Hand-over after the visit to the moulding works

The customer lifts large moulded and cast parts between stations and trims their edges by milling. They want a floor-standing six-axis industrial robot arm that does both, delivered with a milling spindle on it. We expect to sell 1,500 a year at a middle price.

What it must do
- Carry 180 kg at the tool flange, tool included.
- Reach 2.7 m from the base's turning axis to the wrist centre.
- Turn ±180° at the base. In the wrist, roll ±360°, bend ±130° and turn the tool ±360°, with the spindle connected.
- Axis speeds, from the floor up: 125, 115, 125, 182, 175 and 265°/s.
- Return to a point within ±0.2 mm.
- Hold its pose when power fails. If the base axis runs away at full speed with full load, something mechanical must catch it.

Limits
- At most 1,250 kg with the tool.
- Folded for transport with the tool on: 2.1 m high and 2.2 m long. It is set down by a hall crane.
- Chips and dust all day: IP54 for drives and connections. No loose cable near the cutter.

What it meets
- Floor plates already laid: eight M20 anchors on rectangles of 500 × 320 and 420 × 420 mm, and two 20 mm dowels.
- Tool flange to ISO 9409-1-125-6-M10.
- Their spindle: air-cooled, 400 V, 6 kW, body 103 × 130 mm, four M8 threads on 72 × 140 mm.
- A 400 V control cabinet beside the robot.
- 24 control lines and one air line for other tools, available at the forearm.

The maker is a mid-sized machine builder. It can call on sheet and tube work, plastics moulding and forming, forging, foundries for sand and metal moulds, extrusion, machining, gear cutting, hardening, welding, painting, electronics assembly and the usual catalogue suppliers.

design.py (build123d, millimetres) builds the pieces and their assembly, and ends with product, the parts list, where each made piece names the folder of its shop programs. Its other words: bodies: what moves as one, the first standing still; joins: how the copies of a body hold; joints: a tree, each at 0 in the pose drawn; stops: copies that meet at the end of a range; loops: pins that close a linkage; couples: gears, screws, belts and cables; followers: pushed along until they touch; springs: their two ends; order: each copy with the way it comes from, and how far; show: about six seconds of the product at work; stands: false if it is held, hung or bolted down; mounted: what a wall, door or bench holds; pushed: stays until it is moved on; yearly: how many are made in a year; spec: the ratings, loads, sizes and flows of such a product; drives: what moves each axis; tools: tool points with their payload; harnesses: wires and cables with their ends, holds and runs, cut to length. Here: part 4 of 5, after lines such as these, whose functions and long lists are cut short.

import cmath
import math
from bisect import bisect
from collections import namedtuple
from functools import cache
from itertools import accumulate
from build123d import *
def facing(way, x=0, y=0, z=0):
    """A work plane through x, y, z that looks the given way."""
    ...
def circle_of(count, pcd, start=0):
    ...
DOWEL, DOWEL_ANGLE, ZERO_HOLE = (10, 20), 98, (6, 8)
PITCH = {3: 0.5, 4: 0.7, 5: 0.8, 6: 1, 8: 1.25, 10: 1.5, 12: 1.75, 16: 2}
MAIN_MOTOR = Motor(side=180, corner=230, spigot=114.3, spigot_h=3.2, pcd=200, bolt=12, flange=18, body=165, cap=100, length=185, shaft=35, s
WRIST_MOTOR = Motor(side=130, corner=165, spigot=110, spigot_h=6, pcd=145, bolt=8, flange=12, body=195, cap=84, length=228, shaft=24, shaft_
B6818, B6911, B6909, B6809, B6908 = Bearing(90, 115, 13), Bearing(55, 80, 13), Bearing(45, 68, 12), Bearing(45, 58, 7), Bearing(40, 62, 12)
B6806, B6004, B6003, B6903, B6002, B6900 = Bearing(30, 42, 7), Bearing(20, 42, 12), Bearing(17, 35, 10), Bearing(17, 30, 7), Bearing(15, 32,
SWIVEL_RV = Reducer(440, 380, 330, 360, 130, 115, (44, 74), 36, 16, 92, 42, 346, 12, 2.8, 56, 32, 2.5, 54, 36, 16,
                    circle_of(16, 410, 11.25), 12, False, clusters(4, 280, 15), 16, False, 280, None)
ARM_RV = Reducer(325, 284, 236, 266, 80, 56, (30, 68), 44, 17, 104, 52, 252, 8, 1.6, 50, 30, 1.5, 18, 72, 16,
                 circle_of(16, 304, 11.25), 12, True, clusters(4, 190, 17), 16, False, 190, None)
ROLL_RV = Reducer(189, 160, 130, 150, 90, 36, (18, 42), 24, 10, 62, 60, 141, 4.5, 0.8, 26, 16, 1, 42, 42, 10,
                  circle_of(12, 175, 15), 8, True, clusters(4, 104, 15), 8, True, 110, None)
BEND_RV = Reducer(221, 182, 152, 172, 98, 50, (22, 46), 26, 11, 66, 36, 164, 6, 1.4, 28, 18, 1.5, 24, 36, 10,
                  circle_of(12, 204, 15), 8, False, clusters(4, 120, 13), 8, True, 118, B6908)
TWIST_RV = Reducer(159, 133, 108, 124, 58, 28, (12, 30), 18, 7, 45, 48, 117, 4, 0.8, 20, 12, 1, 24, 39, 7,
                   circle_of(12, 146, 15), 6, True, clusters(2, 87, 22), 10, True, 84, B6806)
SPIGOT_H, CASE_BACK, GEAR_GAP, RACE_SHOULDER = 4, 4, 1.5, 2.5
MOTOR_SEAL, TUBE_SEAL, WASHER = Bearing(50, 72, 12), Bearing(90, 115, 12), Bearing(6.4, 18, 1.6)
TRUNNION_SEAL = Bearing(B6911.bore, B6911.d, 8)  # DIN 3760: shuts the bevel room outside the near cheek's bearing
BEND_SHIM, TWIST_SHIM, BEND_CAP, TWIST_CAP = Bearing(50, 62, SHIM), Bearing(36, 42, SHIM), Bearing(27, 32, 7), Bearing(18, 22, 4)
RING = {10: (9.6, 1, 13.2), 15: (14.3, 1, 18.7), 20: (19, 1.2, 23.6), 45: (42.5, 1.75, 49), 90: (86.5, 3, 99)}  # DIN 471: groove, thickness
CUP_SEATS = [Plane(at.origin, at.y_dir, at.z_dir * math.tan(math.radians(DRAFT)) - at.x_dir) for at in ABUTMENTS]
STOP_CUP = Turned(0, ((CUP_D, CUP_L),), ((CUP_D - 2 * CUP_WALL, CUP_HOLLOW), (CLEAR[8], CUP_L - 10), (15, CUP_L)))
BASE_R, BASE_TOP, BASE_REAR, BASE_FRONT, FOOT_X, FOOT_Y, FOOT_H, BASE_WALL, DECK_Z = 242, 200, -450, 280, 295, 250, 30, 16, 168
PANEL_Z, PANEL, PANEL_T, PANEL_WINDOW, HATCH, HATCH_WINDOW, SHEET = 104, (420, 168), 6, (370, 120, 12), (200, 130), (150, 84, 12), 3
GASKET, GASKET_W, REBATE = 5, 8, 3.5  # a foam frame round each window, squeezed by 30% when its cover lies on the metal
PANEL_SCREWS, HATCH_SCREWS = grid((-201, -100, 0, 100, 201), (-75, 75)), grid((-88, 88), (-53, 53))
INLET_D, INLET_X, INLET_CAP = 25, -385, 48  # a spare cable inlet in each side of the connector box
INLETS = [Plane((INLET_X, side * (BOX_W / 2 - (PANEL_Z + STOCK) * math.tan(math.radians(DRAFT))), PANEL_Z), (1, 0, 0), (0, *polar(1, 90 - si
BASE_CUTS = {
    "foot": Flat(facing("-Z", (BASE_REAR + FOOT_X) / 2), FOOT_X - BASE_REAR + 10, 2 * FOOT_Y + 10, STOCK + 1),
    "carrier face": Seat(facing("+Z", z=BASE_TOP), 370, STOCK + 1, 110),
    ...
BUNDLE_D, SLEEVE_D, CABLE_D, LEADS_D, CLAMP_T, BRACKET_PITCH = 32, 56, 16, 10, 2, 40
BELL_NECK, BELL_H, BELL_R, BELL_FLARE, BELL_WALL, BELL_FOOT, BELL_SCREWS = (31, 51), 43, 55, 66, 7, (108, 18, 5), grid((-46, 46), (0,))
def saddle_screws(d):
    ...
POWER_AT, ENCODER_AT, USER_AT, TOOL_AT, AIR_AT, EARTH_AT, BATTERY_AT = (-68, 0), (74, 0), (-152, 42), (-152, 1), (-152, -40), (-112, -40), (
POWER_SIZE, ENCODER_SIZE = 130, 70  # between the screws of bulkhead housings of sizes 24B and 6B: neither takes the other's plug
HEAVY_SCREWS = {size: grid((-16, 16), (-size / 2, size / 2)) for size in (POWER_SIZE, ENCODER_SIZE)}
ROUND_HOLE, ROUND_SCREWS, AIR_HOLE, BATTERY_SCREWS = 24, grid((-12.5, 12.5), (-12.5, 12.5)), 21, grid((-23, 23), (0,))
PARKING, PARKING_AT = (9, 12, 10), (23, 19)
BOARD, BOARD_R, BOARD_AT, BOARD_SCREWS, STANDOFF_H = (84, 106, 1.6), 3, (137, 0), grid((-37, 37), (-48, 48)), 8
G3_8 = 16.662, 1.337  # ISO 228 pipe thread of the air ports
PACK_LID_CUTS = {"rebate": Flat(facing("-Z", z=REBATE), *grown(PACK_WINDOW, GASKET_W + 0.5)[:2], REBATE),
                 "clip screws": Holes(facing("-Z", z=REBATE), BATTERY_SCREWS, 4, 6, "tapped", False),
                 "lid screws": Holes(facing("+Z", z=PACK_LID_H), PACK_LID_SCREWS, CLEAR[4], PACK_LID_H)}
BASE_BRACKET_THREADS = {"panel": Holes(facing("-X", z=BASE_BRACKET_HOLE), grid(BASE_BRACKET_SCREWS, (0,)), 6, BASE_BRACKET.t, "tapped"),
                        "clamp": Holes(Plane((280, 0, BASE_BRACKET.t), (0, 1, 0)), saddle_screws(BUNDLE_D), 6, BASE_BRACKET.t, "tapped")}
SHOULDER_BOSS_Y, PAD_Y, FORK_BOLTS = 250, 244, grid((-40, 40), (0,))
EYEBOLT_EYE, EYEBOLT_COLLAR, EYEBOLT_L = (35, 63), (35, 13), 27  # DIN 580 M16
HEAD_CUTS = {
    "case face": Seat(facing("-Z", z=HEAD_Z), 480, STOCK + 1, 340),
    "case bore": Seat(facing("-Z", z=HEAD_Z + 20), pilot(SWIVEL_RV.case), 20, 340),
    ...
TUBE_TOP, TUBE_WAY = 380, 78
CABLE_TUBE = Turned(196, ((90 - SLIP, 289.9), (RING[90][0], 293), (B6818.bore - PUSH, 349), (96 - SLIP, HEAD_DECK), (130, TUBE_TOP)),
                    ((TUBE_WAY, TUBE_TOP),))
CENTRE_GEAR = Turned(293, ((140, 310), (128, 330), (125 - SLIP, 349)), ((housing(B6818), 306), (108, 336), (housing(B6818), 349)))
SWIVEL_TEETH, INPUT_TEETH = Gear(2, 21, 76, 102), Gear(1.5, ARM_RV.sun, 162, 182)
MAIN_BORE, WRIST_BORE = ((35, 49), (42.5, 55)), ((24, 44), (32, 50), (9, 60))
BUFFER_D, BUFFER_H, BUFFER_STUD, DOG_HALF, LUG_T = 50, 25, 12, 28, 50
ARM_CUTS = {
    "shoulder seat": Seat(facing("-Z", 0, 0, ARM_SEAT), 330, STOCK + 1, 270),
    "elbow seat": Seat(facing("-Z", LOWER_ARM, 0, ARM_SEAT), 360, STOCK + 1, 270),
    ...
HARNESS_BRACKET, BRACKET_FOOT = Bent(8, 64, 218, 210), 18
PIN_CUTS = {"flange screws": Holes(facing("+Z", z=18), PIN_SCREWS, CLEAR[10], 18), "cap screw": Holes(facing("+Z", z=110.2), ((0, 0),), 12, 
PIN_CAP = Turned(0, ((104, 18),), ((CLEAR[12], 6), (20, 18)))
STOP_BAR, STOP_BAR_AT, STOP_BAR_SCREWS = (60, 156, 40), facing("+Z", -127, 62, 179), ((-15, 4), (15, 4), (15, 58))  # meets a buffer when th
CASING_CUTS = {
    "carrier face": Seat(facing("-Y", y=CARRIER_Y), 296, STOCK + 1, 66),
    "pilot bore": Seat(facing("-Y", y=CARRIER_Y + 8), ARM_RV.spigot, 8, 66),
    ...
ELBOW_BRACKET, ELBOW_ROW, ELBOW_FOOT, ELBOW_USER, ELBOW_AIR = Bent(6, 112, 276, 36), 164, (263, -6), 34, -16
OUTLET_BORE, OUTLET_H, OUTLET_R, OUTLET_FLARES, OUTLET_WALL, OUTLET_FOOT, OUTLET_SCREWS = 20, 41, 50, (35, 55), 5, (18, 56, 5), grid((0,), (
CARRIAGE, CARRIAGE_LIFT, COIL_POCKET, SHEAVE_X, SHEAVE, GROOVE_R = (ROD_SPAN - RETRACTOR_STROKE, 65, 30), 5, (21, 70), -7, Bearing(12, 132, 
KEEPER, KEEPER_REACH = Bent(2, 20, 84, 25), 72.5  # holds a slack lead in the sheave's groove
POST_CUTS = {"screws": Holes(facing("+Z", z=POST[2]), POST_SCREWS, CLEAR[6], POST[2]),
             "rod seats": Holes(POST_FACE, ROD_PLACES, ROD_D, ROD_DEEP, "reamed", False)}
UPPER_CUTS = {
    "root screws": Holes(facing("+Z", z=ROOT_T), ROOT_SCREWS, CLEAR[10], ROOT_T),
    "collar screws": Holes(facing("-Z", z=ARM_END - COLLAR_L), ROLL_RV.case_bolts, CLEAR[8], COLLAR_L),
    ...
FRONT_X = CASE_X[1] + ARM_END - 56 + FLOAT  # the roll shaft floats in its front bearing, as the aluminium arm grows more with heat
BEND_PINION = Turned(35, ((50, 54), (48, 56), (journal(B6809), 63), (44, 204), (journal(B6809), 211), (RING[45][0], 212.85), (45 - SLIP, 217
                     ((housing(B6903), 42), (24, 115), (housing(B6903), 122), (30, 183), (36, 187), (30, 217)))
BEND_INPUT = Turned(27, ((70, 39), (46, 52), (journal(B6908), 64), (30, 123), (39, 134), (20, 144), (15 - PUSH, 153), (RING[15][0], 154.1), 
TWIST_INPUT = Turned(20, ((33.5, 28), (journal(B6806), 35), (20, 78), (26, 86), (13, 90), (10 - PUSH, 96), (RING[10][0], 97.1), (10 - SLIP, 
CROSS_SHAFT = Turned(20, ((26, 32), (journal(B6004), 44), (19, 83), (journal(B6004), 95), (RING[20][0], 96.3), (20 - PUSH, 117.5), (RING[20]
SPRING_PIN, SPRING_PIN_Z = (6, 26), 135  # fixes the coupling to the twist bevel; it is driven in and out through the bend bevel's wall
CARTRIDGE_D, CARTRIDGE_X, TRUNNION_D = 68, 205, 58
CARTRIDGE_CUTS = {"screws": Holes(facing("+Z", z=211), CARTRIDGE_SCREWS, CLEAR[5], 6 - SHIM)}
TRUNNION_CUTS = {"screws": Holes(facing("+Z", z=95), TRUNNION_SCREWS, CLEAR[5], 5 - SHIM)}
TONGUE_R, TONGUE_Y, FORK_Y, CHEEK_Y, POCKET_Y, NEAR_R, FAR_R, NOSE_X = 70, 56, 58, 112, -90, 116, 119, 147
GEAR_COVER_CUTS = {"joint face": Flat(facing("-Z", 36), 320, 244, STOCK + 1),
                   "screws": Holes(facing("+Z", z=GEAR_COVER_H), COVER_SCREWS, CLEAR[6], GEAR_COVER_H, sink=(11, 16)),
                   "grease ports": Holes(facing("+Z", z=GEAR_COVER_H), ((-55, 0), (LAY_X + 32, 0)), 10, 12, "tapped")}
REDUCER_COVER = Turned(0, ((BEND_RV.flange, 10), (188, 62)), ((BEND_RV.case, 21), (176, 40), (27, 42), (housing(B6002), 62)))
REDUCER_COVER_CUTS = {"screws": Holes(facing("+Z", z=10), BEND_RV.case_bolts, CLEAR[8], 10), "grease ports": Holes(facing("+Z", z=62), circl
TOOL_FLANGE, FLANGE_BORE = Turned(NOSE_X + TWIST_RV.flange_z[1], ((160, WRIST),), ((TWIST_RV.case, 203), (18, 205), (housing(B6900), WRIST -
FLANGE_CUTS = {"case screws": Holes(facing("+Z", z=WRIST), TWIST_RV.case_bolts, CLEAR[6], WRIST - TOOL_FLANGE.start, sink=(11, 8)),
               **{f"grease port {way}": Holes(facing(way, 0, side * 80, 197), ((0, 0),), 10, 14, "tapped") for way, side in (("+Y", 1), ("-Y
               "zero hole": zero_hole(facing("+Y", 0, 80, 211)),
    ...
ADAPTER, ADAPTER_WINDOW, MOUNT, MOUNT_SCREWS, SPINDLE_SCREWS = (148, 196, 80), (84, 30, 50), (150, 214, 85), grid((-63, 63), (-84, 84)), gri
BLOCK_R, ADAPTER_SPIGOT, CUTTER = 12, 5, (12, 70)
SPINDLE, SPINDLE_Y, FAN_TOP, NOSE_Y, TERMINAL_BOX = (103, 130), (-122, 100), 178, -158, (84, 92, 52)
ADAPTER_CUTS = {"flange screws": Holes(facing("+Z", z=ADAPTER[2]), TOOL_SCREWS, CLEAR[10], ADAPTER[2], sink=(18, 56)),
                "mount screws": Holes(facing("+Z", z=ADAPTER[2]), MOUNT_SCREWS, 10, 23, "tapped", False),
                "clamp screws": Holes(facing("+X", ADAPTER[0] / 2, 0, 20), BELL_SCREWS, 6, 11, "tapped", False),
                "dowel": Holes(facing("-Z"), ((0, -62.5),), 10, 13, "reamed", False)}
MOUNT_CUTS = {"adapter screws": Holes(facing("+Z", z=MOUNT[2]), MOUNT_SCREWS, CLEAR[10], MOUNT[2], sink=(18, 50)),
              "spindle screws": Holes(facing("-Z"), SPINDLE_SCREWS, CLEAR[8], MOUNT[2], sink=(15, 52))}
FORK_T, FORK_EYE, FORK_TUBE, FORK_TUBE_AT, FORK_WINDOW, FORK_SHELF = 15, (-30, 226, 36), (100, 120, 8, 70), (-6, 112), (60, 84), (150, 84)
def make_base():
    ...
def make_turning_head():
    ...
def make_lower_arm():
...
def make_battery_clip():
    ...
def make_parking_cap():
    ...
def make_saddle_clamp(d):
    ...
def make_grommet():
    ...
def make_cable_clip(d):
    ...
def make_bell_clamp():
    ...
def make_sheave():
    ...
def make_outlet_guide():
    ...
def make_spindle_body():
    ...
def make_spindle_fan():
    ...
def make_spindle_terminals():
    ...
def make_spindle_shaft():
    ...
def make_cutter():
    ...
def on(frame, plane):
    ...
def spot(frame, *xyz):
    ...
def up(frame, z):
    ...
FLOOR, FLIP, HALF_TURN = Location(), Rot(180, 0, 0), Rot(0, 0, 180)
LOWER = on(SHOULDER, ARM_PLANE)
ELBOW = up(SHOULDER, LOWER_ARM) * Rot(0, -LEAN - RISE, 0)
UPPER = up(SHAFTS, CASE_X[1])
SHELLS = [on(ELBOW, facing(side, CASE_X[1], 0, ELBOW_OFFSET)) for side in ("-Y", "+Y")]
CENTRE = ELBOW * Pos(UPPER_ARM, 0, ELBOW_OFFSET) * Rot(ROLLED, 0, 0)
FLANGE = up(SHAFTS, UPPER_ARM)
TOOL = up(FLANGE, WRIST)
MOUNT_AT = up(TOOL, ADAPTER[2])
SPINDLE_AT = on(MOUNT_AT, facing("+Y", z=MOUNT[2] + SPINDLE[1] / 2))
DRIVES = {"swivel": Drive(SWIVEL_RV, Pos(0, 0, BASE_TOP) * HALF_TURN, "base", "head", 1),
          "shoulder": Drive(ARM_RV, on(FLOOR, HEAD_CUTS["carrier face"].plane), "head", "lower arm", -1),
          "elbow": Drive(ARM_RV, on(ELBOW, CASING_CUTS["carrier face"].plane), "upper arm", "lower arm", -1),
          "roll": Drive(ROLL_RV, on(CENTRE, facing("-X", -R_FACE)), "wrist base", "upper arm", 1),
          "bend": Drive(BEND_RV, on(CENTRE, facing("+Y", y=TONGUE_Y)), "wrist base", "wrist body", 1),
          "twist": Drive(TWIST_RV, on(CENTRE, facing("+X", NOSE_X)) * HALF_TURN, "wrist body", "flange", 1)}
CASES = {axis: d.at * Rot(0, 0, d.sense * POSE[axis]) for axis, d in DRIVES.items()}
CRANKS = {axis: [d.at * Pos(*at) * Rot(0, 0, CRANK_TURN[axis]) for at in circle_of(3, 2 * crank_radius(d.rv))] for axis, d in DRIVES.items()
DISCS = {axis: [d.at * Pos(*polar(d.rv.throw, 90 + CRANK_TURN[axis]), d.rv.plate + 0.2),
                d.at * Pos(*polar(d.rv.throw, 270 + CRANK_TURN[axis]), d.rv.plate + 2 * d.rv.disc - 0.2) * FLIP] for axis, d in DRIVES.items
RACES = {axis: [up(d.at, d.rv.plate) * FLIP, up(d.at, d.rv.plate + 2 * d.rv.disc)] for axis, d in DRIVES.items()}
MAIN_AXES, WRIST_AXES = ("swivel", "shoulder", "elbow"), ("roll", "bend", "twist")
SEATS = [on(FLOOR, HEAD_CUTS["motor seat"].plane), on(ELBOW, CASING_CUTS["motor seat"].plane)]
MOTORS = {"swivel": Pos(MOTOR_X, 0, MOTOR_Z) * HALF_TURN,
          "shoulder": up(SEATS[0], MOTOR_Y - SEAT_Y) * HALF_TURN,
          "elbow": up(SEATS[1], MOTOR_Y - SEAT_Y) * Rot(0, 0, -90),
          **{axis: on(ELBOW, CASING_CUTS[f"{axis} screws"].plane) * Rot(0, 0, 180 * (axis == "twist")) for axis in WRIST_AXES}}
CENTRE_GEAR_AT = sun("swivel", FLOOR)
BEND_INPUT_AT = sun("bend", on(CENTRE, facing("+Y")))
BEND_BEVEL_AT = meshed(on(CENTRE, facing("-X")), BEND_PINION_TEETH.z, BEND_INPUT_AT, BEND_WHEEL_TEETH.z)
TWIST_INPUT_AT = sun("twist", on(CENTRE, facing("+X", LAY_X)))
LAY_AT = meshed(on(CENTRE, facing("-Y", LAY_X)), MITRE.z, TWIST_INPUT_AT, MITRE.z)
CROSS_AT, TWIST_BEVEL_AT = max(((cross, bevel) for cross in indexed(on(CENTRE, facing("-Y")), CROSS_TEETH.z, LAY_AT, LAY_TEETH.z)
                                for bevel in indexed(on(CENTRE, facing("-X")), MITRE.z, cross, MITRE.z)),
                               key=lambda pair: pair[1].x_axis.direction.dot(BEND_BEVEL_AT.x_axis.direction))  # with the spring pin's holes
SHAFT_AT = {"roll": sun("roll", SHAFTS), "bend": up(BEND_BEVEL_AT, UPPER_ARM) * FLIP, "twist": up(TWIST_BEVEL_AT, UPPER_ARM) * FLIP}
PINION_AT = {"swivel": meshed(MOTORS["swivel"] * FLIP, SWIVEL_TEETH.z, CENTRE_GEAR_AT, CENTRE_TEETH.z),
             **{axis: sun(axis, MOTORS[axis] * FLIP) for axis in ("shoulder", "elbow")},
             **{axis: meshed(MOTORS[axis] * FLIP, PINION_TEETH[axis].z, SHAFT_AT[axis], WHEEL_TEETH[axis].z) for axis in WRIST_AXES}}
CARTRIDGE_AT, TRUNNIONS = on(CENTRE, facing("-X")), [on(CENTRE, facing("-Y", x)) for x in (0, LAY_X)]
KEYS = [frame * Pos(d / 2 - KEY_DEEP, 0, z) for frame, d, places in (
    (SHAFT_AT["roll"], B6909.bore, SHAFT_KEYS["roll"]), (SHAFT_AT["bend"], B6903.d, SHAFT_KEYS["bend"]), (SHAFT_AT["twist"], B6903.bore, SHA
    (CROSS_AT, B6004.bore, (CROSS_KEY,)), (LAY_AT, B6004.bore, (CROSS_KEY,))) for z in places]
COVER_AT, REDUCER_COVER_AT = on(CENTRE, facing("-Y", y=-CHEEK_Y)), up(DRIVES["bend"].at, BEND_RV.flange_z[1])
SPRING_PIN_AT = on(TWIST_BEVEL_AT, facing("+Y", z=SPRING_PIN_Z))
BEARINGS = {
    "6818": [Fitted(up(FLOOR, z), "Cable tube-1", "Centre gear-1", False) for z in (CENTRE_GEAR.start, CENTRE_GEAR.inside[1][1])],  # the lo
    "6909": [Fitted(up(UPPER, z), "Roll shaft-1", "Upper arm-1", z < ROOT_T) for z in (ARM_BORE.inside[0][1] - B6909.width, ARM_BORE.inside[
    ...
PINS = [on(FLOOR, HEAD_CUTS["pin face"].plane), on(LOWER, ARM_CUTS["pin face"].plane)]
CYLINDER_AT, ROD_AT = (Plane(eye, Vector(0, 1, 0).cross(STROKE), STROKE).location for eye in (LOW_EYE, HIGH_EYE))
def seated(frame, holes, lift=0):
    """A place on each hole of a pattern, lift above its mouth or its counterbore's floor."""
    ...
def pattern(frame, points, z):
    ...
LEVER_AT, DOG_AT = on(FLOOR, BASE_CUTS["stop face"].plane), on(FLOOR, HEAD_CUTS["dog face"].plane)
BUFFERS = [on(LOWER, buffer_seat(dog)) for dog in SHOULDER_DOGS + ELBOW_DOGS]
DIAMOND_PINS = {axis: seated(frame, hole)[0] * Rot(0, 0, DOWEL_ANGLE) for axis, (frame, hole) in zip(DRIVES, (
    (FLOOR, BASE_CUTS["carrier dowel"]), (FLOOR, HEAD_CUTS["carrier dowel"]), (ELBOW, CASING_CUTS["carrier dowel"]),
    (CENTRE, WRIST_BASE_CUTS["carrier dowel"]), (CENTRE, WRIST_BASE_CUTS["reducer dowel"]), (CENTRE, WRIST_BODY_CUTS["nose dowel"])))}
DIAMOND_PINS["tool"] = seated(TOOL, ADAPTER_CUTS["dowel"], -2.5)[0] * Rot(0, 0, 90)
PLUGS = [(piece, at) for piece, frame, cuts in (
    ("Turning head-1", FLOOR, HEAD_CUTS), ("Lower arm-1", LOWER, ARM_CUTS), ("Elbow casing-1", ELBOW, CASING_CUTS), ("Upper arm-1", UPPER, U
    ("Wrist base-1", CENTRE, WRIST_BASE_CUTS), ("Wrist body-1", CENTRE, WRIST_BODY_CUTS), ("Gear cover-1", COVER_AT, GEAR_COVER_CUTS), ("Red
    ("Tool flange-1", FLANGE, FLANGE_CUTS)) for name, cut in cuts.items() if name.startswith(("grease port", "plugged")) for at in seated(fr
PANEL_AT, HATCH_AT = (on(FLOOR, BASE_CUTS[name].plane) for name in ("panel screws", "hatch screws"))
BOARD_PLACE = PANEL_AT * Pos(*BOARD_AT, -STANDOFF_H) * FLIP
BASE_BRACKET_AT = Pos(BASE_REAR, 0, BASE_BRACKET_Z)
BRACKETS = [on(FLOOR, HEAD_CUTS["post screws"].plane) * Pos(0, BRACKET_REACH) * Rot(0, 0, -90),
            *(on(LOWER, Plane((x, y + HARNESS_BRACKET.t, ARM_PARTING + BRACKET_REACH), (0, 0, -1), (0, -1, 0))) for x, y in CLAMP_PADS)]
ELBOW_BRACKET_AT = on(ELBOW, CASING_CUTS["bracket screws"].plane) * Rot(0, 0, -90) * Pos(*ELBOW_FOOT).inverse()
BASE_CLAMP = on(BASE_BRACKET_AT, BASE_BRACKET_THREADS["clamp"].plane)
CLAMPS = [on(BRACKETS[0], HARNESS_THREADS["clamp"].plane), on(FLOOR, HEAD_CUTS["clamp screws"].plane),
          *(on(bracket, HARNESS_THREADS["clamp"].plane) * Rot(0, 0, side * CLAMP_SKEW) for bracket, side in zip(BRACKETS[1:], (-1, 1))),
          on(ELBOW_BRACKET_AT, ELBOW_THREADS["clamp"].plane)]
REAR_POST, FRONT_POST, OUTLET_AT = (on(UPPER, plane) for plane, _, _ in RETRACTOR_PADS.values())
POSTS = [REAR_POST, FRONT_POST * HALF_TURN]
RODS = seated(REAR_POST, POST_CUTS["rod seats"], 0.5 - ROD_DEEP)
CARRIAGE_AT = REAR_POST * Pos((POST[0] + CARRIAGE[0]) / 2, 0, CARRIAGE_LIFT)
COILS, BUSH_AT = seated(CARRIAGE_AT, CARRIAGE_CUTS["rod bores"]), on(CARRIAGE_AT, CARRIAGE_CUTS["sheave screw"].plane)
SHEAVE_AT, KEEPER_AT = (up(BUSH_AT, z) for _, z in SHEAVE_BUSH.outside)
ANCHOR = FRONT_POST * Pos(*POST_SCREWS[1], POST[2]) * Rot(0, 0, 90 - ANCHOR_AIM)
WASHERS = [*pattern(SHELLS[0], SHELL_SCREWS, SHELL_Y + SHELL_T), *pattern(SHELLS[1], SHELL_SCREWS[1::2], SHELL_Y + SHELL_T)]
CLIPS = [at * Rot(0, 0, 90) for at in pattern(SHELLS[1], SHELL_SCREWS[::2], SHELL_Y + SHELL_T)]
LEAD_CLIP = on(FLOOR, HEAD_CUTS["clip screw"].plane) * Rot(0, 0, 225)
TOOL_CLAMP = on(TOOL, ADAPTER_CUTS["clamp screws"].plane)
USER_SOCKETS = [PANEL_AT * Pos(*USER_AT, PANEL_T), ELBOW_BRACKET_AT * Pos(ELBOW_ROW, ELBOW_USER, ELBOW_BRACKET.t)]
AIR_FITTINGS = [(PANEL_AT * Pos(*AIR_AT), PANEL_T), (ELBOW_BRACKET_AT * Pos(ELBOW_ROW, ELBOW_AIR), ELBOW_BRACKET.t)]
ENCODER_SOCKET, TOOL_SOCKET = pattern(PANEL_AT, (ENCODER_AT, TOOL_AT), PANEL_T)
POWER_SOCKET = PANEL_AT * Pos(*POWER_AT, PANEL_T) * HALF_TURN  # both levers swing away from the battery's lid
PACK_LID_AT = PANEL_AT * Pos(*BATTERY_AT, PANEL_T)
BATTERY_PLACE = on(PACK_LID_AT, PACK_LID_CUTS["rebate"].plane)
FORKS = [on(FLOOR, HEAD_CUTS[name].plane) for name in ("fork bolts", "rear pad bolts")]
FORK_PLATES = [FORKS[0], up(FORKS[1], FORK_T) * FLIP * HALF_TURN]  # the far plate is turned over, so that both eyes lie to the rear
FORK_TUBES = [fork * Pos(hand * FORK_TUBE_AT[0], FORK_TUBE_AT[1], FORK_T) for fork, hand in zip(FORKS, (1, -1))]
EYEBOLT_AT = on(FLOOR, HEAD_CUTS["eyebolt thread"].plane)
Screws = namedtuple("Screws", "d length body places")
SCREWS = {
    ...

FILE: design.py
    **{f"{axis} motor": Screws(8, 25, "upper arm", pattern(MOTORS[axis], circle_of(4, WRIST_MOTOR.pcd, 45), WRIST_MOTOR.flange)) for axis in WRIST_AXES},
    "swivel pinion": Screws(8, 60, "swivel rotor", [up(PINION_AT["swivel"], SWIVEL_TEETH.end)]),
    **{f"{axis} pinion": Screws(8, 140, f"{axis} rotor", [up(PINION_AT[axis], INPUT_TEETH.end)]) for axis in ("shoulder", "elbow")},
    **{f"{axis} pinion": Screws(8, 25, f"{axis} rotor", [up(PINION_AT[axis], WRIST_BORE[-1][1])]) for axis in WRIST_AXES},
    **{f"{end} pin": Screws(10, 35, body, seated(pin, PIN_CUTS["flange screws"])) for end, body, pin in zip(("low", "high"), ("head", "lower arm"), PINS)},
    **{f"{end} cap": Screws(12, 30, body, seated(pin, PIN_CUTS["cap screw"], PIN_CAP.inside[0][1])) for end, body, pin in zip(("low", "high"), ("head", "lower arm"), PINS)},
    "core covers": Screws(6, 12, "lower arm", [at for k in (1, 2) for at in seated(LOWER, ARM_CUTS[f"cover screws {k}"], SHEET)]),
    "arm root": Screws(10, 40, "upper arm", seated(UPPER, UPPER_CUTS["root screws"])),
    "roll case": Screws(8, 75, "upper arm", seated(UPPER, UPPER_CUTS["collar screws"])),
    "roll carrier": Screws(8, 75, "wrist base", pattern(DRIVES["roll"].at, ROLL_RV.bolts, ROLL_RV.length)),
    "cartridge": Screws(5, 14, "wrist base", seated(CARTRIDGE_AT, CARTRIDGE_CUTS["screws"])),
    "bend carrier": Screws(8, 80, "wrist base", pattern(DRIVES["bend"].at, BEND_RV.bolts, BEND_RV.length)),
    "bend case": Screws(8, 45, "wrist body", seated(REDUCER_COVER_AT, REDUCER_COVER_CUTS["screws"])),
    "trunnions": Screws(5, 12, "wrist body", [at for frame in TRUNNIONS for at in seated(frame, TRUNNION_CUTS["screws"])]),
    "gear cover": Screws(6, 20, "wrist body", seated(COVER_AT, GEAR_COVER_CUTS["screws"])),
    "twist carrier": Screws(10, 60, "wrist body", pattern(DRIVES["twist"].at, TWIST_RV.bolts, TWIST_RV.length)),
    "twist case": Screws(6, 55, "flange", seated(FLANGE, FLANGE_CUTS["case screws"])),
    "adapter": Screws(10, 35, "flange", seated(TOOL, ADAPTER_CUTS["flange screws"])),
    "mount": Screws(10, 55, "flange", seated(MOUNT_AT, MOUNT_CUTS["adapter screws"])),
    "spindle": Screws(8, 45, "flange", seated(MOUNT_AT, MOUNT_CUTS["spindle screws"])),
    "near shell": Screws(6, 14, "upper arm", [up(at, WASHER.width) for at in WASHERS[:4]]),
    "far shell": Screws(6, 14, "upper arm", [up(at, WASHER.width) for at in WASHERS[4:]]),
    "posts": Screws(6, 45, "upper arm", [*seated(REAR_POST, POST_CUTS["screws"]), seated(FRONT_POST, POST_CUTS["screws"])[0], up(ANCHOR, CLAMP_T)]),
    "sheave": Screws(6, 45, "carriage", [up(KEEPER_AT, KEEPER.t)]),
    "outlet": Screws(6, 14, "upper arm", pattern(OUTLET_AT, OUTLET_SCREWS, OUTLET_FOOT[2])),
    "panel": Screws(6, 14, "base", pattern(PANEL_AT, PANEL_SCREWS, PANEL_T)),
    "pack lid": Screws(4, 20, "base", seated(PACK_LID_AT, PACK_LID_CUTS["lid screws"])),
    "earth bolt": Screws(8, 12, "base", seated(FLOOR, BASE_CUTS["earth bolt"])),
    **{f"cup {k}": Screws(8, 80, "base", seated(FLOOR, BASE_CUTS[f"cup thread {k}"], STOP_CUP.inside[1][1])) for k in (1, 2)},
    "hatch": Screws(6, 12, "base", pattern(HATCH_AT, HATCH_SCREWS, SHEET)),
    "base bracket": Screws(6, 12, "base", seated(BASE_BRACKET_AT, BASE_BRACKET_THREADS["panel"], PANEL_T)),
    "base clamp": Screws(6, 8, "base", pattern(BASE_CLAMP, saddle_screws(BUNDLE_D), CLAMP_T)),
    "earth": Screws(6, 8, "base", [PANEL_AT * Pos(*EARTH_AT, -1) * FLIP]),
    "heavy sockets": Screws(4, 10, "base", pattern(POWER_SOCKET, HEAVY_SCREWS[POWER_SIZE], 4) + pattern(ENCODER_SOCKET, HEAVY_SCREWS[ENCODER_SIZE], 4)),
    "round sockets": Screws(3, 8, "base", [at for frame in (USER_SOCKETS[0], TOOL_SOCKET) for at in pattern(frame, ROUND_SCREWS, 3)]),
    "user socket": Screws(3, 8, "upper arm", pattern(USER_SOCKETS[1], ROUND_SCREWS, 3)),
    "board": Screws(3, 6, "base", pattern(BOARD_PLACE, BOARD_SCREWS, BOARD[2])),
    "battery": Screws(4, 8, "base", pattern(BATTERY_PLACE, BATTERY_SCREWS, 3)),
    "head bracket": Screws(8, 20, "head", seated(FLOOR, HEAD_CUTS["post screws"], HARNESS_BRACKET.t)),
    "arm brackets": Screws(8, 20, "lower arm", [at for k in (1, 2) for at in seated(LOWER, ARM_CUTS[f"bracket screws {k}"], HARNESS_BRACKET.t)]),
    "elbow bracket": Screws(8, 20, "upper arm", seated(ELBOW, CASING_CUTS["bracket screws"], ELBOW_BRACKET.t)),
    "stop bar": Screws(16, 70, "upper arm", seated(ELBOW, CASING_CUTS["bar screws"], STOP_BAR[2])),
    **{f"clamp {k}": Screws(6, 8, body, pattern(clamp, saddle_screws(SLEEVE_D), CLAMP_T))
       for k, (clamp, body) in enumerate(zip(CLAMPS, ("head", "head", "lower arm", "lower arm", "upper arm")), 1)},
    "clips": Screws(6, 14, "upper arm", [up(clip, CLAMP_T) for clip in CLIPS]),
    "lead clip": Screws(6, 8, "head", [up(LEAD_CLIP, CLAMP_T)]),
    "tool clamp": Screws(6, 14, "flange", pattern(TOOL_CLAMP, BELL_SCREWS, BELL_FOOT[2])),
    **{f"fork {k}": Screws(16, 40, "head", pattern(fork, FORK_BOLTS, FORK_T)) for k, fork in enumerate(FORKS, 1)},
}


def copies(piece, places):
    return [at * piece for at in places]


def cap_screws(d, length):
    return copies(make_cap_screw(d, length), [at for s in SCREWS.values() if s[:2] == (d, length) for at in s.places])


def motor_bearings(motor, axes):
    return [up(MOTORS[axis], z) for axis in axes for z in (motor.flange - 10, motor_inside(motor)[3])]


def bearings(size):
    return [bearing.at for bearing in BEARINGS[size]]


if __name__ == "__main__":
    assembly = Compound(children=[
        FLOOR * make_base(),  # Base-1
        FLOOR * make_turning_head(),  # Turning head-1
        LOWER * make_lower_arm(),  # Lower arm-1
        ELBOW * make_elbow_casing(),  # Elbow casing-1
        UPPER * make_upper_arm(),  # Upper arm-1
        CENTRE * make_wrist_base(),  # Wrist base-1
        CENTRE * make_wrist_body(),  # Wrist body-1
        COVER_AT * make_gear_cover(),  # Gear cover-1
        REDUCER_COVER_AT * make_reducer_cover(),  # Reducer cover-1
        FLANGE * make_tool_flange(),  # Tool flange-1
        *copies(make_arm_shell(), SHELLS),  # Arm shell
        FLOOR * make_cable_tube(),  # Cable tube-1
        CENTRE_GEAR_AT * make_centre_gear(),  # Centre gear-1
        CENTRE_GEAR_AT * make_centre_wheel(),  # Centre wheel-1
        up(FLOOR, CENTRE_GEAR.inside[0][1]) * make_centre_spacer(),  # Centre spacer-1
        PINION_AT["swivel"] * make_swivel_pinion(),  # Swivel pinion-1
        *copies(make_input_gear(), (PINION_AT["shoulder"], PINION_AT["elbow"])),  # Input gear
        *copies(make_motor_seat(), SEATS),  # Motor seat
        on(ELBOW, CASING_CUTS["ring face"].plane) * make_pressure_ring(),  # Pressure ring-1
        *copies(make_balancer_pin(), PINS),  # Balancer pin
        *copies(make_pin_cap(), [on(pin, PIN_CUTS["cap screw"].plane) for pin in PINS]),  # Pin cap
        LEVER_AT * make_stop_pin(),  # Stop pin-1
        *copies(make_stop_cup(), [on(FLOOR, plane) for plane in CUP_SEATS]),  # Stop cup
        LEVER_AT * make_stop_lever(),  # Stop lever-1
        DOG_AT * make_stop_dog(),  # Stop dog-1
        on(ELBOW, STOP_BAR_AT) * make_stop_bar(),  # Stop bar-1
        PINION_AT["roll"] * make_motor_pinion("roll"),  # Roll pinion-1
        SHAFT_AT["roll"] * make_shaft_wheel("roll"),  # Roll wheel-1
        SHAFT_AT["roll"] * make_roll_shaft(),  # Roll shaft-1
        PINION_AT["bend"] * make_motor_pinion("bend"),  # Bend pinion-1
        SHAFT_AT["bend"] * make_shaft_wheel("bend"),  # Bend wheel-1
        SHAFT_AT["bend"] * make_bend_shaft(),  # Bend shaft-1
        PINION_AT["twist"] * make_motor_pinion("twist"),  # Twist pinion-1
        SHAFT_AT["twist"] * make_shaft_wheel("twist"),  # Twist wheel-1
        SHAFT_AT["twist"] * make_twist_shaft(),  # Twist shaft-1
        BEND_BEVEL_AT * make_bend_bevel(),  # Bend bevel-1
        TWIST_BEVEL_AT * make_twist_bevel(),  # Twist bevel-1
        TWIST_BEVEL_AT * make_coupling(),  # Coupling-1
        BEND_INPUT_AT * make_bend_input(),  # Bend input-1
        TWIST_INPUT_AT * make_twist_input(),  # Twist input-1
        *copies(make_cross_shaft(), (CROSS_AT, LAY_AT)),  # Cross shaft
        CROSS_AT * make_cross_wheel(),  # Cross wheel-1
        LAY_AT * make_lay_wheel(),  # Lay wheel-1
        CARTRIDGE_AT * make_cartridge(),  # Cartridge-1
        *copies(make_trunnion(), TRUNNIONS),  # Trunnion
        up(CARTRIDGE_AT, CARTRIDGE_X) * make_cartridge_shim(),  # Cartridge shim-1
        *copies(make_trunnion_shim(), [up(at, -POCKET_Y) for at in TRUNNIONS]),  # Trunnion shim
        PANEL_AT * make_connector_panel(),  # Connector panel-1
        up(PANEL_AT, -REBATE) * make_panel_gasket(),  # Panel gasket-1
        PACK_LID_AT * make_pack_lid(),  # Pack lid-1
        BATTERY_PLACE * make_lid_gasket(),  # Lid gasket-1
        HATCH_AT * make_hatch(),  # Hatch-1

        up(HATCH_AT, -REBATE) * make_hatch_gasket(),  # Hatch gasket-1
        *copies(make_core_cover(), [on(LOWER, ARM_CUTS[f"cover face {k}"].plane) for k in (1, 2)]),  # Core cover
        *copies(make_harness_bracket(), BRACKETS),  # Harness bracket
        BASE_BRACKET_AT * make_base_bracket(),  # Base bracket-1
        ELBOW_BRACKET_AT * make_elbow_bracket(),  # Elbow bracket-1
        *copies(make_fork_plate(), FORK_PLATES),  # Fork plate
        *copies(make_fork_tube(), FORK_TUBES),  # Fork tube
        *copies(make_fork_shelf(), [on(at, facing("+Y", y=-FORK_TUBE[1] / 2 - FORK_T)) for at in FORK_TUBES]),  # Fork shelf
        *copies(make_retractor_post(), POSTS),  # Retractor post
        *copies(make_guide_rod(), RODS),  # Guide rod
        CARRIAGE_AT * make_retractor_carriage(),  # Retractor carriage-1
        *copies(make_retractor_spring(), COILS),  # Retractor spring
        BUSH_AT * make_sheave_bush(),  # Sheave bush-1
        KEEPER_AT * Pos(-KEEPER_REACH, 0, KEEPER.t) * FLIP * make_sheave_keeper(),  # Sheave keeper-1
        TOOL * make_tool_adapter(),  # Tool adapter-1
        MOUNT_AT * make_spindle_mount(),  # Spindle mount-1
        BOARD_PLACE * make_encoder_board(),  # Encoder board-1
        *copies(make_motor_frame(MAIN_MOTOR), [MOTORS[axis] for axis in MAIN_AXES]),  # Main motor frame
        *copies(make_motor_stator(MAIN_MOTOR), [MOTORS[axis] for axis in MAIN_AXES]),  # Main motor stator
        *copies(make_motor_rotor(MAIN_MOTOR), [PINION_AT[axis] * FLIP for axis in MAIN_AXES]),  # Main motor rotor
        *copies(make_motor_brake(MAIN_MOTOR), [MOTORS[axis] for axis in MAIN_AXES]),  # Main motor brake
        *copies(make_motor_bearing(MAIN_MOTOR), motor_bearings(MAIN_MOTOR, MAIN_AXES)),  # Main motor bearing
        *copies(make_motor_encoder(MAIN_MOTOR), [MOTORS[axis] for axis in MAIN_AXES]),  # Main motor encoder
        *copies(make_motor_frame(WRIST_MOTOR), [MOTORS[axis] for axis in WRIST_AXES]),  # Wrist motor frame
        *copies(make_motor_stator(WRIST_MOTOR), [MOTORS[axis] for axis in WRIST_AXES]),  # Wrist motor stator
        *copies(make_motor_rotor(WRIST_MOTOR), [PINION_AT[axis] * FLIP for axis in WRIST_AXES]),  # Wrist motor rotor
        *copies(make_motor_brake(WRIST_MOTOR), [MOTORS[axis] for axis in WRIST_AXES]),  # Wrist motor brake
        *copies(make_motor_bearing(WRIST_MOTOR), motor_bearings(WRIST_MOTOR, WRIST_AXES)),  # Wrist motor bearing
        *copies(make_motor_encoder(WRIST_MOTOR), [MOTORS[axis] for axis in WRIST_AXES]),  # Wrist motor encoder
        CASES["swivel"] * make_reducer_case(SWIVEL_RV),  # Swivel reducer case-1
        DRIVES["swivel"].at * make_reducer_carrier(SWIVEL_RV),  # Swivel reducer carrier-1
        *copies(make_reducer_crank(SWIVEL_RV), CRANKS["swivel"]),  # Swivel reducer crank
        *copies(make_reducer_disc(SWIVEL_RV), DISCS["swivel"]),  # Swivel reducer disc
        *copies(make_reducer_bearing(SWIVEL_RV), RACES["swivel"]),  # Swivel reducer bearing
        CASES["swivel"] * make_reducer_seal(SWIVEL_RV),  # Swivel reducer seal-1
        *copies(make_reducer_case(ARM_RV), (CASES["shoulder"], CASES["elbow"])),  # Arm reducer case
        *copies(make_reducer_carrier(ARM_RV), (DRIVES["shoulder"].at, DRIVES["elbow"].at)),  # Arm reducer carrier
        *copies(make_reducer_crank(ARM_RV), CRANKS["shoulder"] + CRANKS["elbow"]),  # Arm reducer crank
        *copies(make_reducer_disc(ARM_RV), DISCS["shoulder"] + DISCS["elbow"]),  # Arm reducer disc
        *copies(make_reducer_bearing(ARM_RV), RACES["shoulder"] + RACES["elbow"]),  # Arm reducer bearing
        *copies(make_reducer_seal(ARM_RV), (CASES["shoulder"], CASES["elbow"])),  # Arm reducer seal
        CASES["roll"] * make_reducer_case(ROLL_RV),  # Roll reducer case-1
        DRIVES["roll"].at * make_reducer_carrier(ROLL_RV),  # Roll reducer carrier-1
        *copies(make_reducer_crank(ROLL_RV), CRANKS["roll"]),  # Roll reducer crank
        *copies(make_reducer_disc(ROLL_RV), DISCS["roll"]),  # Roll reducer disc
        *copies(make_reducer_bearing(ROLL_RV), RACES["roll"]),  # Roll reducer bearing
        CASES["roll"] * make_reducer_seal(ROLL_RV),  # Roll reducer seal-1
        CASES["bend"] * make_reducer_case(BEND_RV),  # Bend reducer case-1
        DRIVES["bend"].at * make_reducer_carrier(BEND_RV),  # Bend reducer carrier-1
        *copies(make_reducer_crank(BEND_RV), CRANKS["bend"]),  # Bend reducer crank
        *copies(make_reducer_disc(BEND_RV), DISCS["bend"]),  # Bend reducer disc
        *copies(make_reducer_bearing(BEND_RV), RACES["bend"]),  # Bend reducer bearing
        CASES["bend"] * make_reducer_seal(BEND_RV),  # Bend reducer seal-1
        CASES["twist"] * make_reducer_case(TWIST_RV),  # Twist reducer case-1
        DRIVES["twist"].at * make_reducer_carrier(TWIST_RV),  # Twist reducer carrier-1
        *copies(make_reducer_crank(TWIST_RV), CRANKS["twist"]),  # Twist reducer crank
        *copies(make_reducer_disc(TWIST_RV), DISCS["twist"]),  # Twist reducer disc
        *copies(make_reducer_bearing(TWIST_RV), RACES["twist"]),  # Twist reducer bearing
        CASES["twist"] * make_reducer_seal(TWIST_RV),  # Twist reducer seal-1
        *copies(make_inner_ring(B6818), bearings("6818")),  # Bearing 6818 inner
        *copies(make_outer_ring(B6818), bearings("6818")),  # Bearing 6818 outer
        *copies(make_inner_ring(B6909), bearings("6909")),  # Bearing 6909 inner
        *copies(make_outer_ring(B6909), bearings("6909")),  # Bearing 6909 outer
        *copies(make_inner_ring(B6911), bearings("6911")),  # Bearing 6911 inner
        *copies(make_outer_ring(B6911), bearings("6911")),  # Bearing 6911 outer
        *copies(make_inner_ring(B6809), bearings("6809")),  # Bearing 6809 inner
        *copies(make_outer_ring(B6809), bearings("6809")),  # Bearing 6809 outer
        *copies(make_inner_ring(B6908), bearings("6908")),  # Bearing 6908 inner
        *copies(make_outer_ring(B6908), bearings("6908")),  # Bearing 6908 outer
        *copies(make_inner_ring(B6002), bearings("6002")),  # Bearing 6002 inner
        *copies(make_outer_ring(B6002), bearings("6002")),  # Bearing 6002 outer
        *copies(make_inner_ring(B6004), bearings("6004")),  # Bearing 6004 inner
        *copies(make_outer_ring(B6004), bearings("6004")),  # Bearing 6004 outer
        *copies(make_inner_ring(B6806), bearings("6806")),  # Bearing 6806 inner
        *copies(make_outer_ring(B6806), bearings("6806")),  # Bearing 6806 outer
        *copies(make_inner_ring(B6900), bearings("6900")),  # Bearing 6900 inner
        *copies(make_outer_ring(B6900), bearings("6900")),  # Bearing 6900 outer
        *copies(make_inner_ring(B6003), bearings("6003")),  # Bearing 6003 inner
        *copies(make_outer_ring(B6003), bearings("6003")),  # Bearing 6003 outer
        *copies(make_inner_ring(B6903), bearings("6903")),  # Bearing 6903 inner
        *copies(make_outer_ring(B6903), bearings("6903")),  # Bearing 6903 outer
        *copies(make_oil_seal(MOTOR_SEAL), [up(MOTORS[axis], -6) * FLIP for axis in MAIN_AXES]),  # Motor seal
        up(FLOOR, BASE_TOP) * make_oil_seal(TUBE_SEAL),  # Tube seal-1
        up(TRUNNIONS[0], TONGUE_Y) * FLIP * make_oil_seal(TRUNNION_SEAL),  # Trunnion seal-1
        up(FLOOR, CENTRE_GEAR.start) * FLIP * make_retaining_ring(90),  # Ring 90-1
        *copies(make_retaining_ring(45), (up(SHAFT_AT["roll"], FRONT_X), up(BEND_BEVEL_AT, BEND_PINION.outside[-3][1]))),  # Ring 45
        *copies(make_retaining_ring(20), [up(at, CROSS_SHAFT.outside[k][1]) for at in (CROSS_AT, LAY_AT) for k in (3, 5)]),  # Ring 20
        up(BEND_INPUT_AT, BEND_INPUT.outside[-3][1]) * make_retaining_ring(15),  # Ring 15-1
        up(TWIST_INPUT_AT, TWIST_INPUT.outside[-3][1]) * make_retaining_ring(10),  # Ring 10-1
        up(DRIVES["bend"].at, B6908.width - SPIGOT_H) * make_shim_ring(BEND_SHIM),  # Bend shim-1
        up(DRIVES["twist"].at, B6806.width - SPIGOT_H) * make_shim_ring(TWIST_SHIM),  # Twist shim-1
        up(REDUCER_COVER_AT, REDUCER_COVER.inside[-1][1]) * make_end_cap(BEND_CAP),  # Bend end cap-1
        up(FLANGE, TOOL_FLANGE.inside[2][1]) * make_end_cap(TWIST_CAP),  # Twist end cap-1
        SPRING_PIN_AT * make_spring_pin(),  # Coupling pin-1
        *copies(make_buffer(), BUFFERS),  # Buffer
        *copies(make_inlet_plug(), [on(FLOOR, plane) for plane in INLETS]),  # Inlet plug
        *copies(make_key(), KEYS),  # Key
        *copies(make_washer(), WASHERS),  # Washer
        *copies(make_grease_plug(), [at for _, at in PLUGS]),  # Grease plug
        *copies(make_diamond_pin(), DIAMOND_PINS.values()),  # Diamond pin
        SHEAVE_AT * make_sheave(),  # Sheave-1
        OUTLET_AT * make_outlet_guide(),  # Outlet guide-1
        EYEBOLT_AT * make_eyebolt(),  # Eyebolt-1
        CYLINDER_AT * make_balancer_cylinder(),  # Balancer cylinder-1
        ROD_AT * make_balancer_rod(),  # Balancer rod-1
        POWER_SOCKET * make_heavy_socket(POWER_SIZE),  # Power socket-1
        ENCODER_SOCKET * make_heavy_socket(ENCODER_SIZE),  # Encoder socket-1
        TOOL_SOCKET * make_round_socket(),  # Tool socket-1
        *copies(make_round_socket(), USER_SOCKETS),  # User socket
        *copies(make_air_fitting(), [up(at, t) for at, t in AIR_FITTINGS]),  # Air fitting
        *copies(make_air_nut(), [at * FLIP for at, _ in AIR_FITTINGS]),  # Air nut
        *copies(make_standoff(), pattern(BOARD_PLACE, BOARD_SCREWS, -STANDOFF_H)),  # Standoff
        BATTERY_PLACE * make_battery(),  # Battery-1
        BATTERY_PLACE * make_battery_clip(),  # Pack clip-1
        BATTERY_PLACE * Pos(*PARKING_AT) * make_parking_cap(),  # Parking cap-1
        BASE_CLAMP * make_saddle_clamp(BUNDLE_D),  # Bundle clamp-1
        *copies(make_saddle_clamp(SLEEVE_D), CLAMPS),  # Sleeve clamp
        ANCHOR * make_cable_clip(CABLE_D),  # Cable clip-1
        TOOL_CLAMP * make_bell_clamp(),  # Bell clamp-1
        *copies(make_cable_clip(LEADS_D), (LEAD_CLIP, *CLIPS)),  # Lead clip
        *copies(make_grommet(), (up(FLOOR, CABLE_TUBE.start) * FLIP, up(FLOOR, TUBE_TOP))),  # Grommet
        SPINDLE_AT * make_spindle_body(),  # Spindle body-1
        SPINDLE_AT * make_spindle_fan(),  # Spindle fan-1
        SPINDLE_AT * make_spindle_terminals(),  # Spindle terminals-1
        SPINDLE_AT * make_spindle_shaft(),  # Spindle shaft-1
        up(SPINDLE_AT, NOSE_Y + 17 - CUTTER[1]) * make_cutter(),  # Cutter-1
        *cap_screws(3, 6),  # Screw M3x6
        *cap_screws(3, 8),  # Screw M3x8
        *cap_screws(4, 8),  # Screw M4x8
        *cap_screws(4, 10),  # Screw M4x10
        *cap_screws(4, 20),  # Screw M4x20
        *cap_screws(5, 12),  # Screw M5x12
        *cap_screws(5, 14),  # Screw M5x14
        *cap_screws(6, 8),  # Screw M6x8
        *cap_screws(6, 12),  # Screw M6x12
        *cap_screws(6, 14),  # Screw M6x14
        *cap_screws(6, 16),  # Screw M6x16
        *cap_screws(6, 20),  # Screw M6x20
        *cap_screws(6, 45),  # Screw M6x45
        *cap_screws(6, 55),  # Screw M6x55
        *cap_screws(8, 12),  # Screw M8x12
        *cap_screws(8, 20),  # Screw M8x20
        *cap_screws(8, 25),  # Screw M8x25
        *cap_screws(8, 35),  # Screw M8x35
        *cap_screws(8, 45),  # Screw M8x45
        *cap_screws(8, 60),  # Screw M8x60
        *cap_screws(8, 75),  # Screw M8x75
        *cap_screws(8, 80),  # Screw M8x80
        *cap_screws(8, 140),  # Screw M8x140
        *cap_screws(10, 35),  # Screw M10x35
        *cap_screws(10, 40),  # Screw M10x40
        *cap_screws(10, 55),  # Screw M10x55
        *cap_screws(10, 60),  # Screw M10x60
        *cap_screws(12, 30),  # Screw M12x30
        *cap_screws(12, 35),  # Screw M12x35
        *cap_screws(12, 50),  # Screw M12x50
        *cap_screws(12, 120),  # Screw M12x120
        *cap_screws(16, 40),  # Screw M16x40
        *cap_screws(16, 45),  # Screw M16x45
        *cap_screws(16, 50),  # Screw M16x50
        *cap_screws(16, 70),  # Screw M16x70
    ])


# Pieces

def names(piece, *numbers):
    return [f"{piece}-{n}" for n in numbers]


def screw_names(joint):
    s = SCREWS[joint]
    before = sum(len(other.places) for other in list(SCREWS.values())[:list(SCREWS).index(joint)] if other[:2] == s[:2])
    return names(f"Screw M{s.d}x{s.length}", *range(before + 1, before + len(s.places) + 1))


def plug_names(piece):
    return [f"Grease plug-{k}" for k, (host, _) in enumerate(PLUGS, 1) if host == piece]


def diamond_pin_name(seat):
    return f"Diamond pin-{list(DIAMOND_PINS).index(seat) + 1}"


def reducer_names(axis, *parts):
    kind, k = ("Arm", axis == "elbow") if axis in ("shoulder", "elbow") else (axis.title(), 0)
    return [f"{kind} reducer {part}-{k * REDUCER_PARTS[part] + n + 1}" for part in parts or REDUCER_PARTS for n in range(REDUCER_PARTS[part])]


def motor_names(axis, *parts):
    kind, k = ("Main", MAIN_AXES.index(axis)) if axis in MAIN_AXES else ("Wrist", WRIST_AXES.index(axis))
    return [f"{kind} motor {part}-{k * MOTOR_PARTS[part] + n + 1}" for part in parts or MOTOR_PARTS for n in range(MOTOR_PARTS[part])]


def rings(size, number):
    return [f"Bearing {size} {ring}-{number}" for ring in ("inner", "outer")]


def tapped(d, plane, points, depth, male=False):
    return [{"male": male, "d": d, "pitch": PITCH[d], "from": spot(plane.location, *at, 0), "to": spot(plane.location, *at, -depth)} for at in points]


def made(material, finish, *pieces):
    return {name: {"folder": name.lower().replace(" ", "_"), "material": material, "finish": finish} for name in pieces}


def reducer_pieces(kind, rv, bought, grams):
    pieces = {f"{kind} reducer {part}": {"bought": bought, "grams": g, "finish": {"case": BLUE if kind in ("Swivel", "Roll") else "blackened steel", "seal": "black rubber"}.get(part, "steel")} for part, g in zip(REDUCER_PARTS, grams)}
    pieces[f"{kind} reducer seal"]["material"] = "rubber NBR"
    if rv.case_tapped:
        pieces[f"{kind} reducer case"]["threads"] = tapped(rv.case_m, Plane.XY.offset(rv.flange_z[1]), rv.case_bolts, rv.flange_z[1] - rv.flange_z[0])
    if not rv.through:
        pieces[f"{kind} reducer carrier"]["threads"] = tapped(rv.bolt_m, facing("-Z"), rv.bolts, 26)
    return pieces


def motor_pieces(kind, motor, bought, grams):
    finishes = ("black paint", "copper", "steel", "zinc steel", "steel", "black plastic")
    pieces = {f"{kind} motor {part}": {"bought": bought, "grams": g, "finish": finish} for part, g, finish in zip(MOTOR_PARTS, grams, finishes)}
    pieces[f"{kind} motor rotor"]["threads"] = tapped(8, facing("-Z", z=-motor.shaft_l), [(0, 0)], 19)
    return pieces


REDUCER_PARTS = {"case": 1, "carrier": 1, "crank": 3, "disc": 2, "bearing": 2, "seal": 1}
MOTOR_PARTS = {"frame": 1, "stator": 1, "rotor": 1, "brake": 1, "bearing": 2, "encoder": 1}
BLUE, GEAR_STEEL = "#1b3c84 paint", "case-hardening steel 16MnCr5"
GAS_SPRING, MILLING_SPINDLE = "nitrogen gas spring balancer 26 to 32 kN, 260 stroke, with bushed eyes", "air-cooled milling spindle motor 400 V 6 kW 18000 rpm, with ER32 collet"
PIECES = {
    **made("ductile iron", BLUE, "Base", "Turning head", "Lower arm", "Wrist base", "Wrist body"),
    **made("aluminium A356", BLUE, "Elbow casing", "Upper arm", "Gear cover"),
    **made("aluminium A356", "#20262e paint", "Reducer cover"),
    **made("ABS", "black plastic", "Arm shell"),
    **made(GEAR_STEEL, "steel", "Centre gear", "Centre wheel", "Swivel pinion", "Input gear", "Roll pinion", "Bend pinion", "Twist pinion", "Roll wheel", "Bend wheel", "Twist wheel",
           "Bend bevel", "Twist bevel", "Bend input", "Twist input", "Cross shaft", "Cross wheel", "Lay wheel"),
    **made("alloy steel 42CrMo4", "steel", "Roll shaft", "Bend shaft", "Twist shaft", "Coupling"),
    **made("alloy steel 42CrMo4", BLUE, "Balancer pin"),
    **made("steel C45", "blackened steel", "Tool flange", "Cable tube", "Cartridge", "Trunnion"),
    **made("alloy steel 42CrMo4", "blackened steel", "Stop pin", "Stop dog", "Stop bar"),
    **made("structural steel S355", "blackened steel", "Stop lever", "Pressure ring", "Centre spacer"),
    **made("steel DC01", "steel", "Cartridge shim", "Trunnion shim"),
    **made("steel C45", BLUE, "Motor seat", "Pin cap"),
    **made("mild steel S235", "blackened steel", "Stop cup"),
    **made("aluminium 6061-T6", "aluminium", "Retractor post"),
    **made("stainless steel 304", "steel", "Guide rod", "Sheave bush"),
    **made("acetal (POM)", "black plastic", "Retractor carriage"),
    **made("spring steel", "steel", "Retractor spring"),
    **made("foam", "black rubber", "Panel gasket", "Hatch gasket", "Lid gasket"),  # closed-cell EPDM
    **made("aluminium 6061-T6", BLUE, "Pack lid"),
    **made("mild steel S235", BLUE, "Connector panel", "Hatch", "Core cover", "Harness bracket"),
    **made("mild steel S235", "black paint", "Base bracket", "Elbow bracket", "Sheave keeper"),
    **made("mild steel S235", "#d9962b paint", "Fork plate", "Fork tube", "Fork shelf"),
    **made("aluminium 6061-T6", "black paint", "Tool adapter"),
    **made("aluminium 6061-T6", "#5d6247 paint", "Spindle mount"),
    **made("FR4", "green plastic", "Encoder board"),
    **motor_pieces("Main", MAIN_MOTOR, "AC servo motor 400 V 4.5 kW 28.6 N m, 4500 rpm at most, with shaft seal, 24 V brake and absolute encoder", (6400, 8200, 4700, 3000, 200, 300)),
    **motor_pieces("Wrist", WRIST_MOTOR, "AC servo motor 400 V 1.8 kW 11.5 N m, 4500 rpm at most, with shaft seal, 24 V brake and absolute encoder", (2600, 4200, 2600, 1200, 100, 200)),
    **reducer_pieces("Swivel", SWIVEL_RV, "hollow cycloidal reducer, 440 flange, 3100 N m", (19000, 36400, 1700, 6900, 2000, 250)),
    **reducer_pieces("Arm", ARM_RV, "cycloidal reducer, 325 flange, 4900 N m", (13200, 23400, 1950, 3950, 1800, 200)),
    **reducer_pieces("Roll", ROLL_RV, "hollow cycloidal reducer, 189 flange, 1000 N m", (2900, 4000, 240, 680, 380, 40)),
    **reducer_pieces("Bend", BEND_RV, "cycloidal reducer, 221 flange, 1200 N m", (4000, 5450, 350, 1060, 470, 45)),
    **reducer_pieces("Twist", TWIST_RV, "cycloidal reducer, 159 flange, 620 N m", (1550, 2000, 140, 330, 190, 16)),
    **{f"Bearing {size} {ring}": {"bought": f"BEARING {size}"} if size in ("6002", "6003", "6004", "6900", "6903") else {"bought": f"ball bearing {size}-2RS", "material": "bearing steel 100Cr6", "finish": "steel"}
       for size in BEARINGS for ring in ("inner", "outer")},
    **{name: {"bought": "radial shaft seal DIN 3760 {}x{}x{}".format(*size), "material": "rubber NBR", "finish": "black rubber"}
       for name, size in (("Motor seal", MOTOR_SEAL), ("Tube seal", TUBE_SEAL), ("Trunnion seal", TRUNNION_SEAL))},
    **{f"Ring {d}": {"bought": f"retaining ring (circlip) DIN 471 {d}x{RING[d][1]}", "material": "spring steel", "finish": "blackened steel", "flexible": True} for d in RING},
    **{f"Screw M{s.d}x{s.length}": {"bought": f"ISO4762 M{s.d}x{s.length}", "finish": "blackened steel"} for s in SCREWS.values()},  # class 12.9, set with thread locker
    "Key": {"bought": "parallel key DIN 6885 A 5x5x20", "material": "steel C45", "finish": "steel"},
    "Washer": {"bought": "large plain washer DIN 9021, 6.4 x 18", "material": "mild steel S235", "finish": "blackened steel"},
    "Diamond pin": {"bought": "hardened diamond locating pin {}x{}, shank p6, head g6".format(*DOWEL), "material": "tool steel O1", "finish": "steel"},
    "Sheave": {"bought": f"cable sheave {SHEAVE.d} x {SHEAVE.width}, round groove for {CABLE_D} mm, plain bore {SHEAVE.bore}", "material": "PA6", "finish": "black plastic"},
    "Outlet guide": {"bought": "split sliding guide with two bell mouths for corrugated conduit NW12", "material": "PA6", "finish": "black plastic"},
    "Eyebolt": {"bought": "lifting eyebolt DIN 580 M16", "material": "steel C45", "finish": "zinc steel", "threads": tapped(16, Plane.XY, [(0, 0)], EYEBOLT_L, True)},
    "Coupling pin": {"bought": "coiled pin ISO 8750 {}x{}".format(*SPRING_PIN), "material": "spring steel", "finish": "blackened steel"},
    **{name: {"bought": "shim ring {}x{}x{}".format(*size), "material": "steel DC01", "finish": "steel"} for name, size in (("Bend shim", BEND_SHIM), ("Twist shim", TWIST_SHIM))},
    **{name: {"bought": f"gearbox end cap {size.d}x{size.width}", "material": "rubber NBR", "finish": "black rubber"} for name, size in (("Bend end cap", BEND_CAP), ("Twist end cap", TWIST_CAP))},
    "Inlet plug": {"bought": f"push-in blanking plug for a {INLET_D} mm hole", "material": "rubber NBR", "finish": "black rubber"},
    "Buffer": {"bought": f"polyurethane stop buffer {BUFFER_D}x{BUFFER_H}, 92 Shore A, on a steel plate with M10 stud", "material": "TPU", "finish": "black rubber", "grams": 110,
               "threads": tapped(10, Plane.XY, [(0, 0)], BUFFER_STUD, True)},
    "Grease plug": {"bought": "taper screw plug M10 with hexagon socket", "material": "steel C45", "finish": "zinc steel", "threads": tapped(10, Plane.XY, [(0, 0)], 8, True)},
    "Balancer cylinder": {"bought": GAS_SPRING, "finish": BLUE, "grams": 23000},
    "Balancer rod": {"bought": GAS_SPRING, "finish": BLUE, "grams": 13000},
    "Power socket": {"bought": "heavy-duty modular bulkhead socket size 24B with lever and earth terminal, 690 V 40 A on 12 contacts, 16 A on 24", "finish": "grey paint", "grams": 420},
    "Encoder socket": {"bought": "heavy-duty bulkhead socket size 6B with lever, 24 contacts, 250 V 10 A", "finish": "grey paint", "grams": 160},
    "Tool socket": {"bought": "M23 flange socket, 4 contacts, 630 V 28 A", "finish": "zinc steel", "grams": 60},
    "User socket": {"bought": "round flange socket, 24 contacts, 60 V 5 A", "finish": "zinc steel", "grams": 60},
    "Air fitting": {"bought": "bulkhead push-in fitting, 12 mm hose to G3/8", "material": "brass C360", "finish": "brass",
                    "threads": [{"male": True, "d": 20, "pitch": 1, "from": [0, 0, 0], "to": [0, 0, -20]},
                                {"male": False, "d": G3_8[0], "pitch": G3_8[1], "from": [0, 0, 16], "to": [0, 0, 4]}]},
    "Air nut": {"bought": "lock nut M20x1", "material": "brass C360", "finish": "brass", "threads": [{"male": False, "d": 20, "pitch": 1, "from": [0, 0, 0], "to": [0, 0, 6]}]},
    "Standoff": {"bought": f"hexagon spacer M3x{STANDOFF_H}, male and female", "material": "brass C360", "finish": "brass",
                 "threads": tapped(3, Plane.XY, [(0, 0)], PANEL_T, True) + tapped(3, Plane.XY.offset(STANDOFF_H), [(0, 0)], 7)},
    "Battery": {"bought": "lithium battery pack 3.6 V 5 Ah with fuse and leads", "finish": "white plastic", "grams": 50},
    "Bell clamp": {"bought": "split clamp with slanted bell mouth for corrugated conduit NW12", "material": "PA6", "finish": "black plastic"},
    "Pack clip": {"bought": "snap-in holder clip, 2 x AA", "material": "PA6", "finish": "black plastic"},
    "Parking cap": {"bought": "blank housing for a two-way SM plug, on an adhesive pad", "material": "PA6", "finish": "black plastic"},
    **{name: {"bought": f"saddle clamp DIN 1593, {d} mm", "material": "mild steel S235", "finish": "zinc steel"} for name, d in (("Bundle clamp", BUNDLE_D), ("Sleeve clamp", SLEEVE_D))},

    **{name: {"bought": f"lined steel P-clip DIN 3016, {d} mm", "material": "mild steel S235", "finish": "blackened steel"} for name, d in (("Cable clip", CABLE_D), ("Lead clip", LEADS_D))},
    "Grommet": {"bought": f"push-in grommet for a {TUBE_WAY} mm bore", "material": "rubber NBR", "finish": "black rubber"},
    "Spindle body": {"bought": MILLING_SPINDLE, "finish": "#8c9094 paint", "grams": 12000, "threads": tapped(8, facing("+Y", y=SPINDLE[1] / 2), SPINDLE_SCREWS, 16)},
    "Spindle fan": {"bought": MILLING_SPINDLE, "finish": "black plastic", "grams": 600},
    "Spindle terminals": {"bought": MILLING_SPINDLE, "finish": "black plastic", "grams": 300},
    "Spindle shaft": {"bought": MILLING_SPINDLE, "finish": "blackened steel", "grams": 2700},
    "Cutter": {"bought": "solid carbide end mill 12 x 70, three flutes", "material": "tool steel O1", "finish": "steel"},
}

# Bodies and joints
PINION = {"swivel": "Swivel pinion-1", "shoulder": "Input gear-1", "elbow": "Input gear-2", **{axis: f"{axis.title()} pinion-1" for axis in WRIST_AXES}}
MOTOR_ON = {axis: "head" if axis in ("swivel", "shoulder") else "upper arm" for axis in DRIVES}
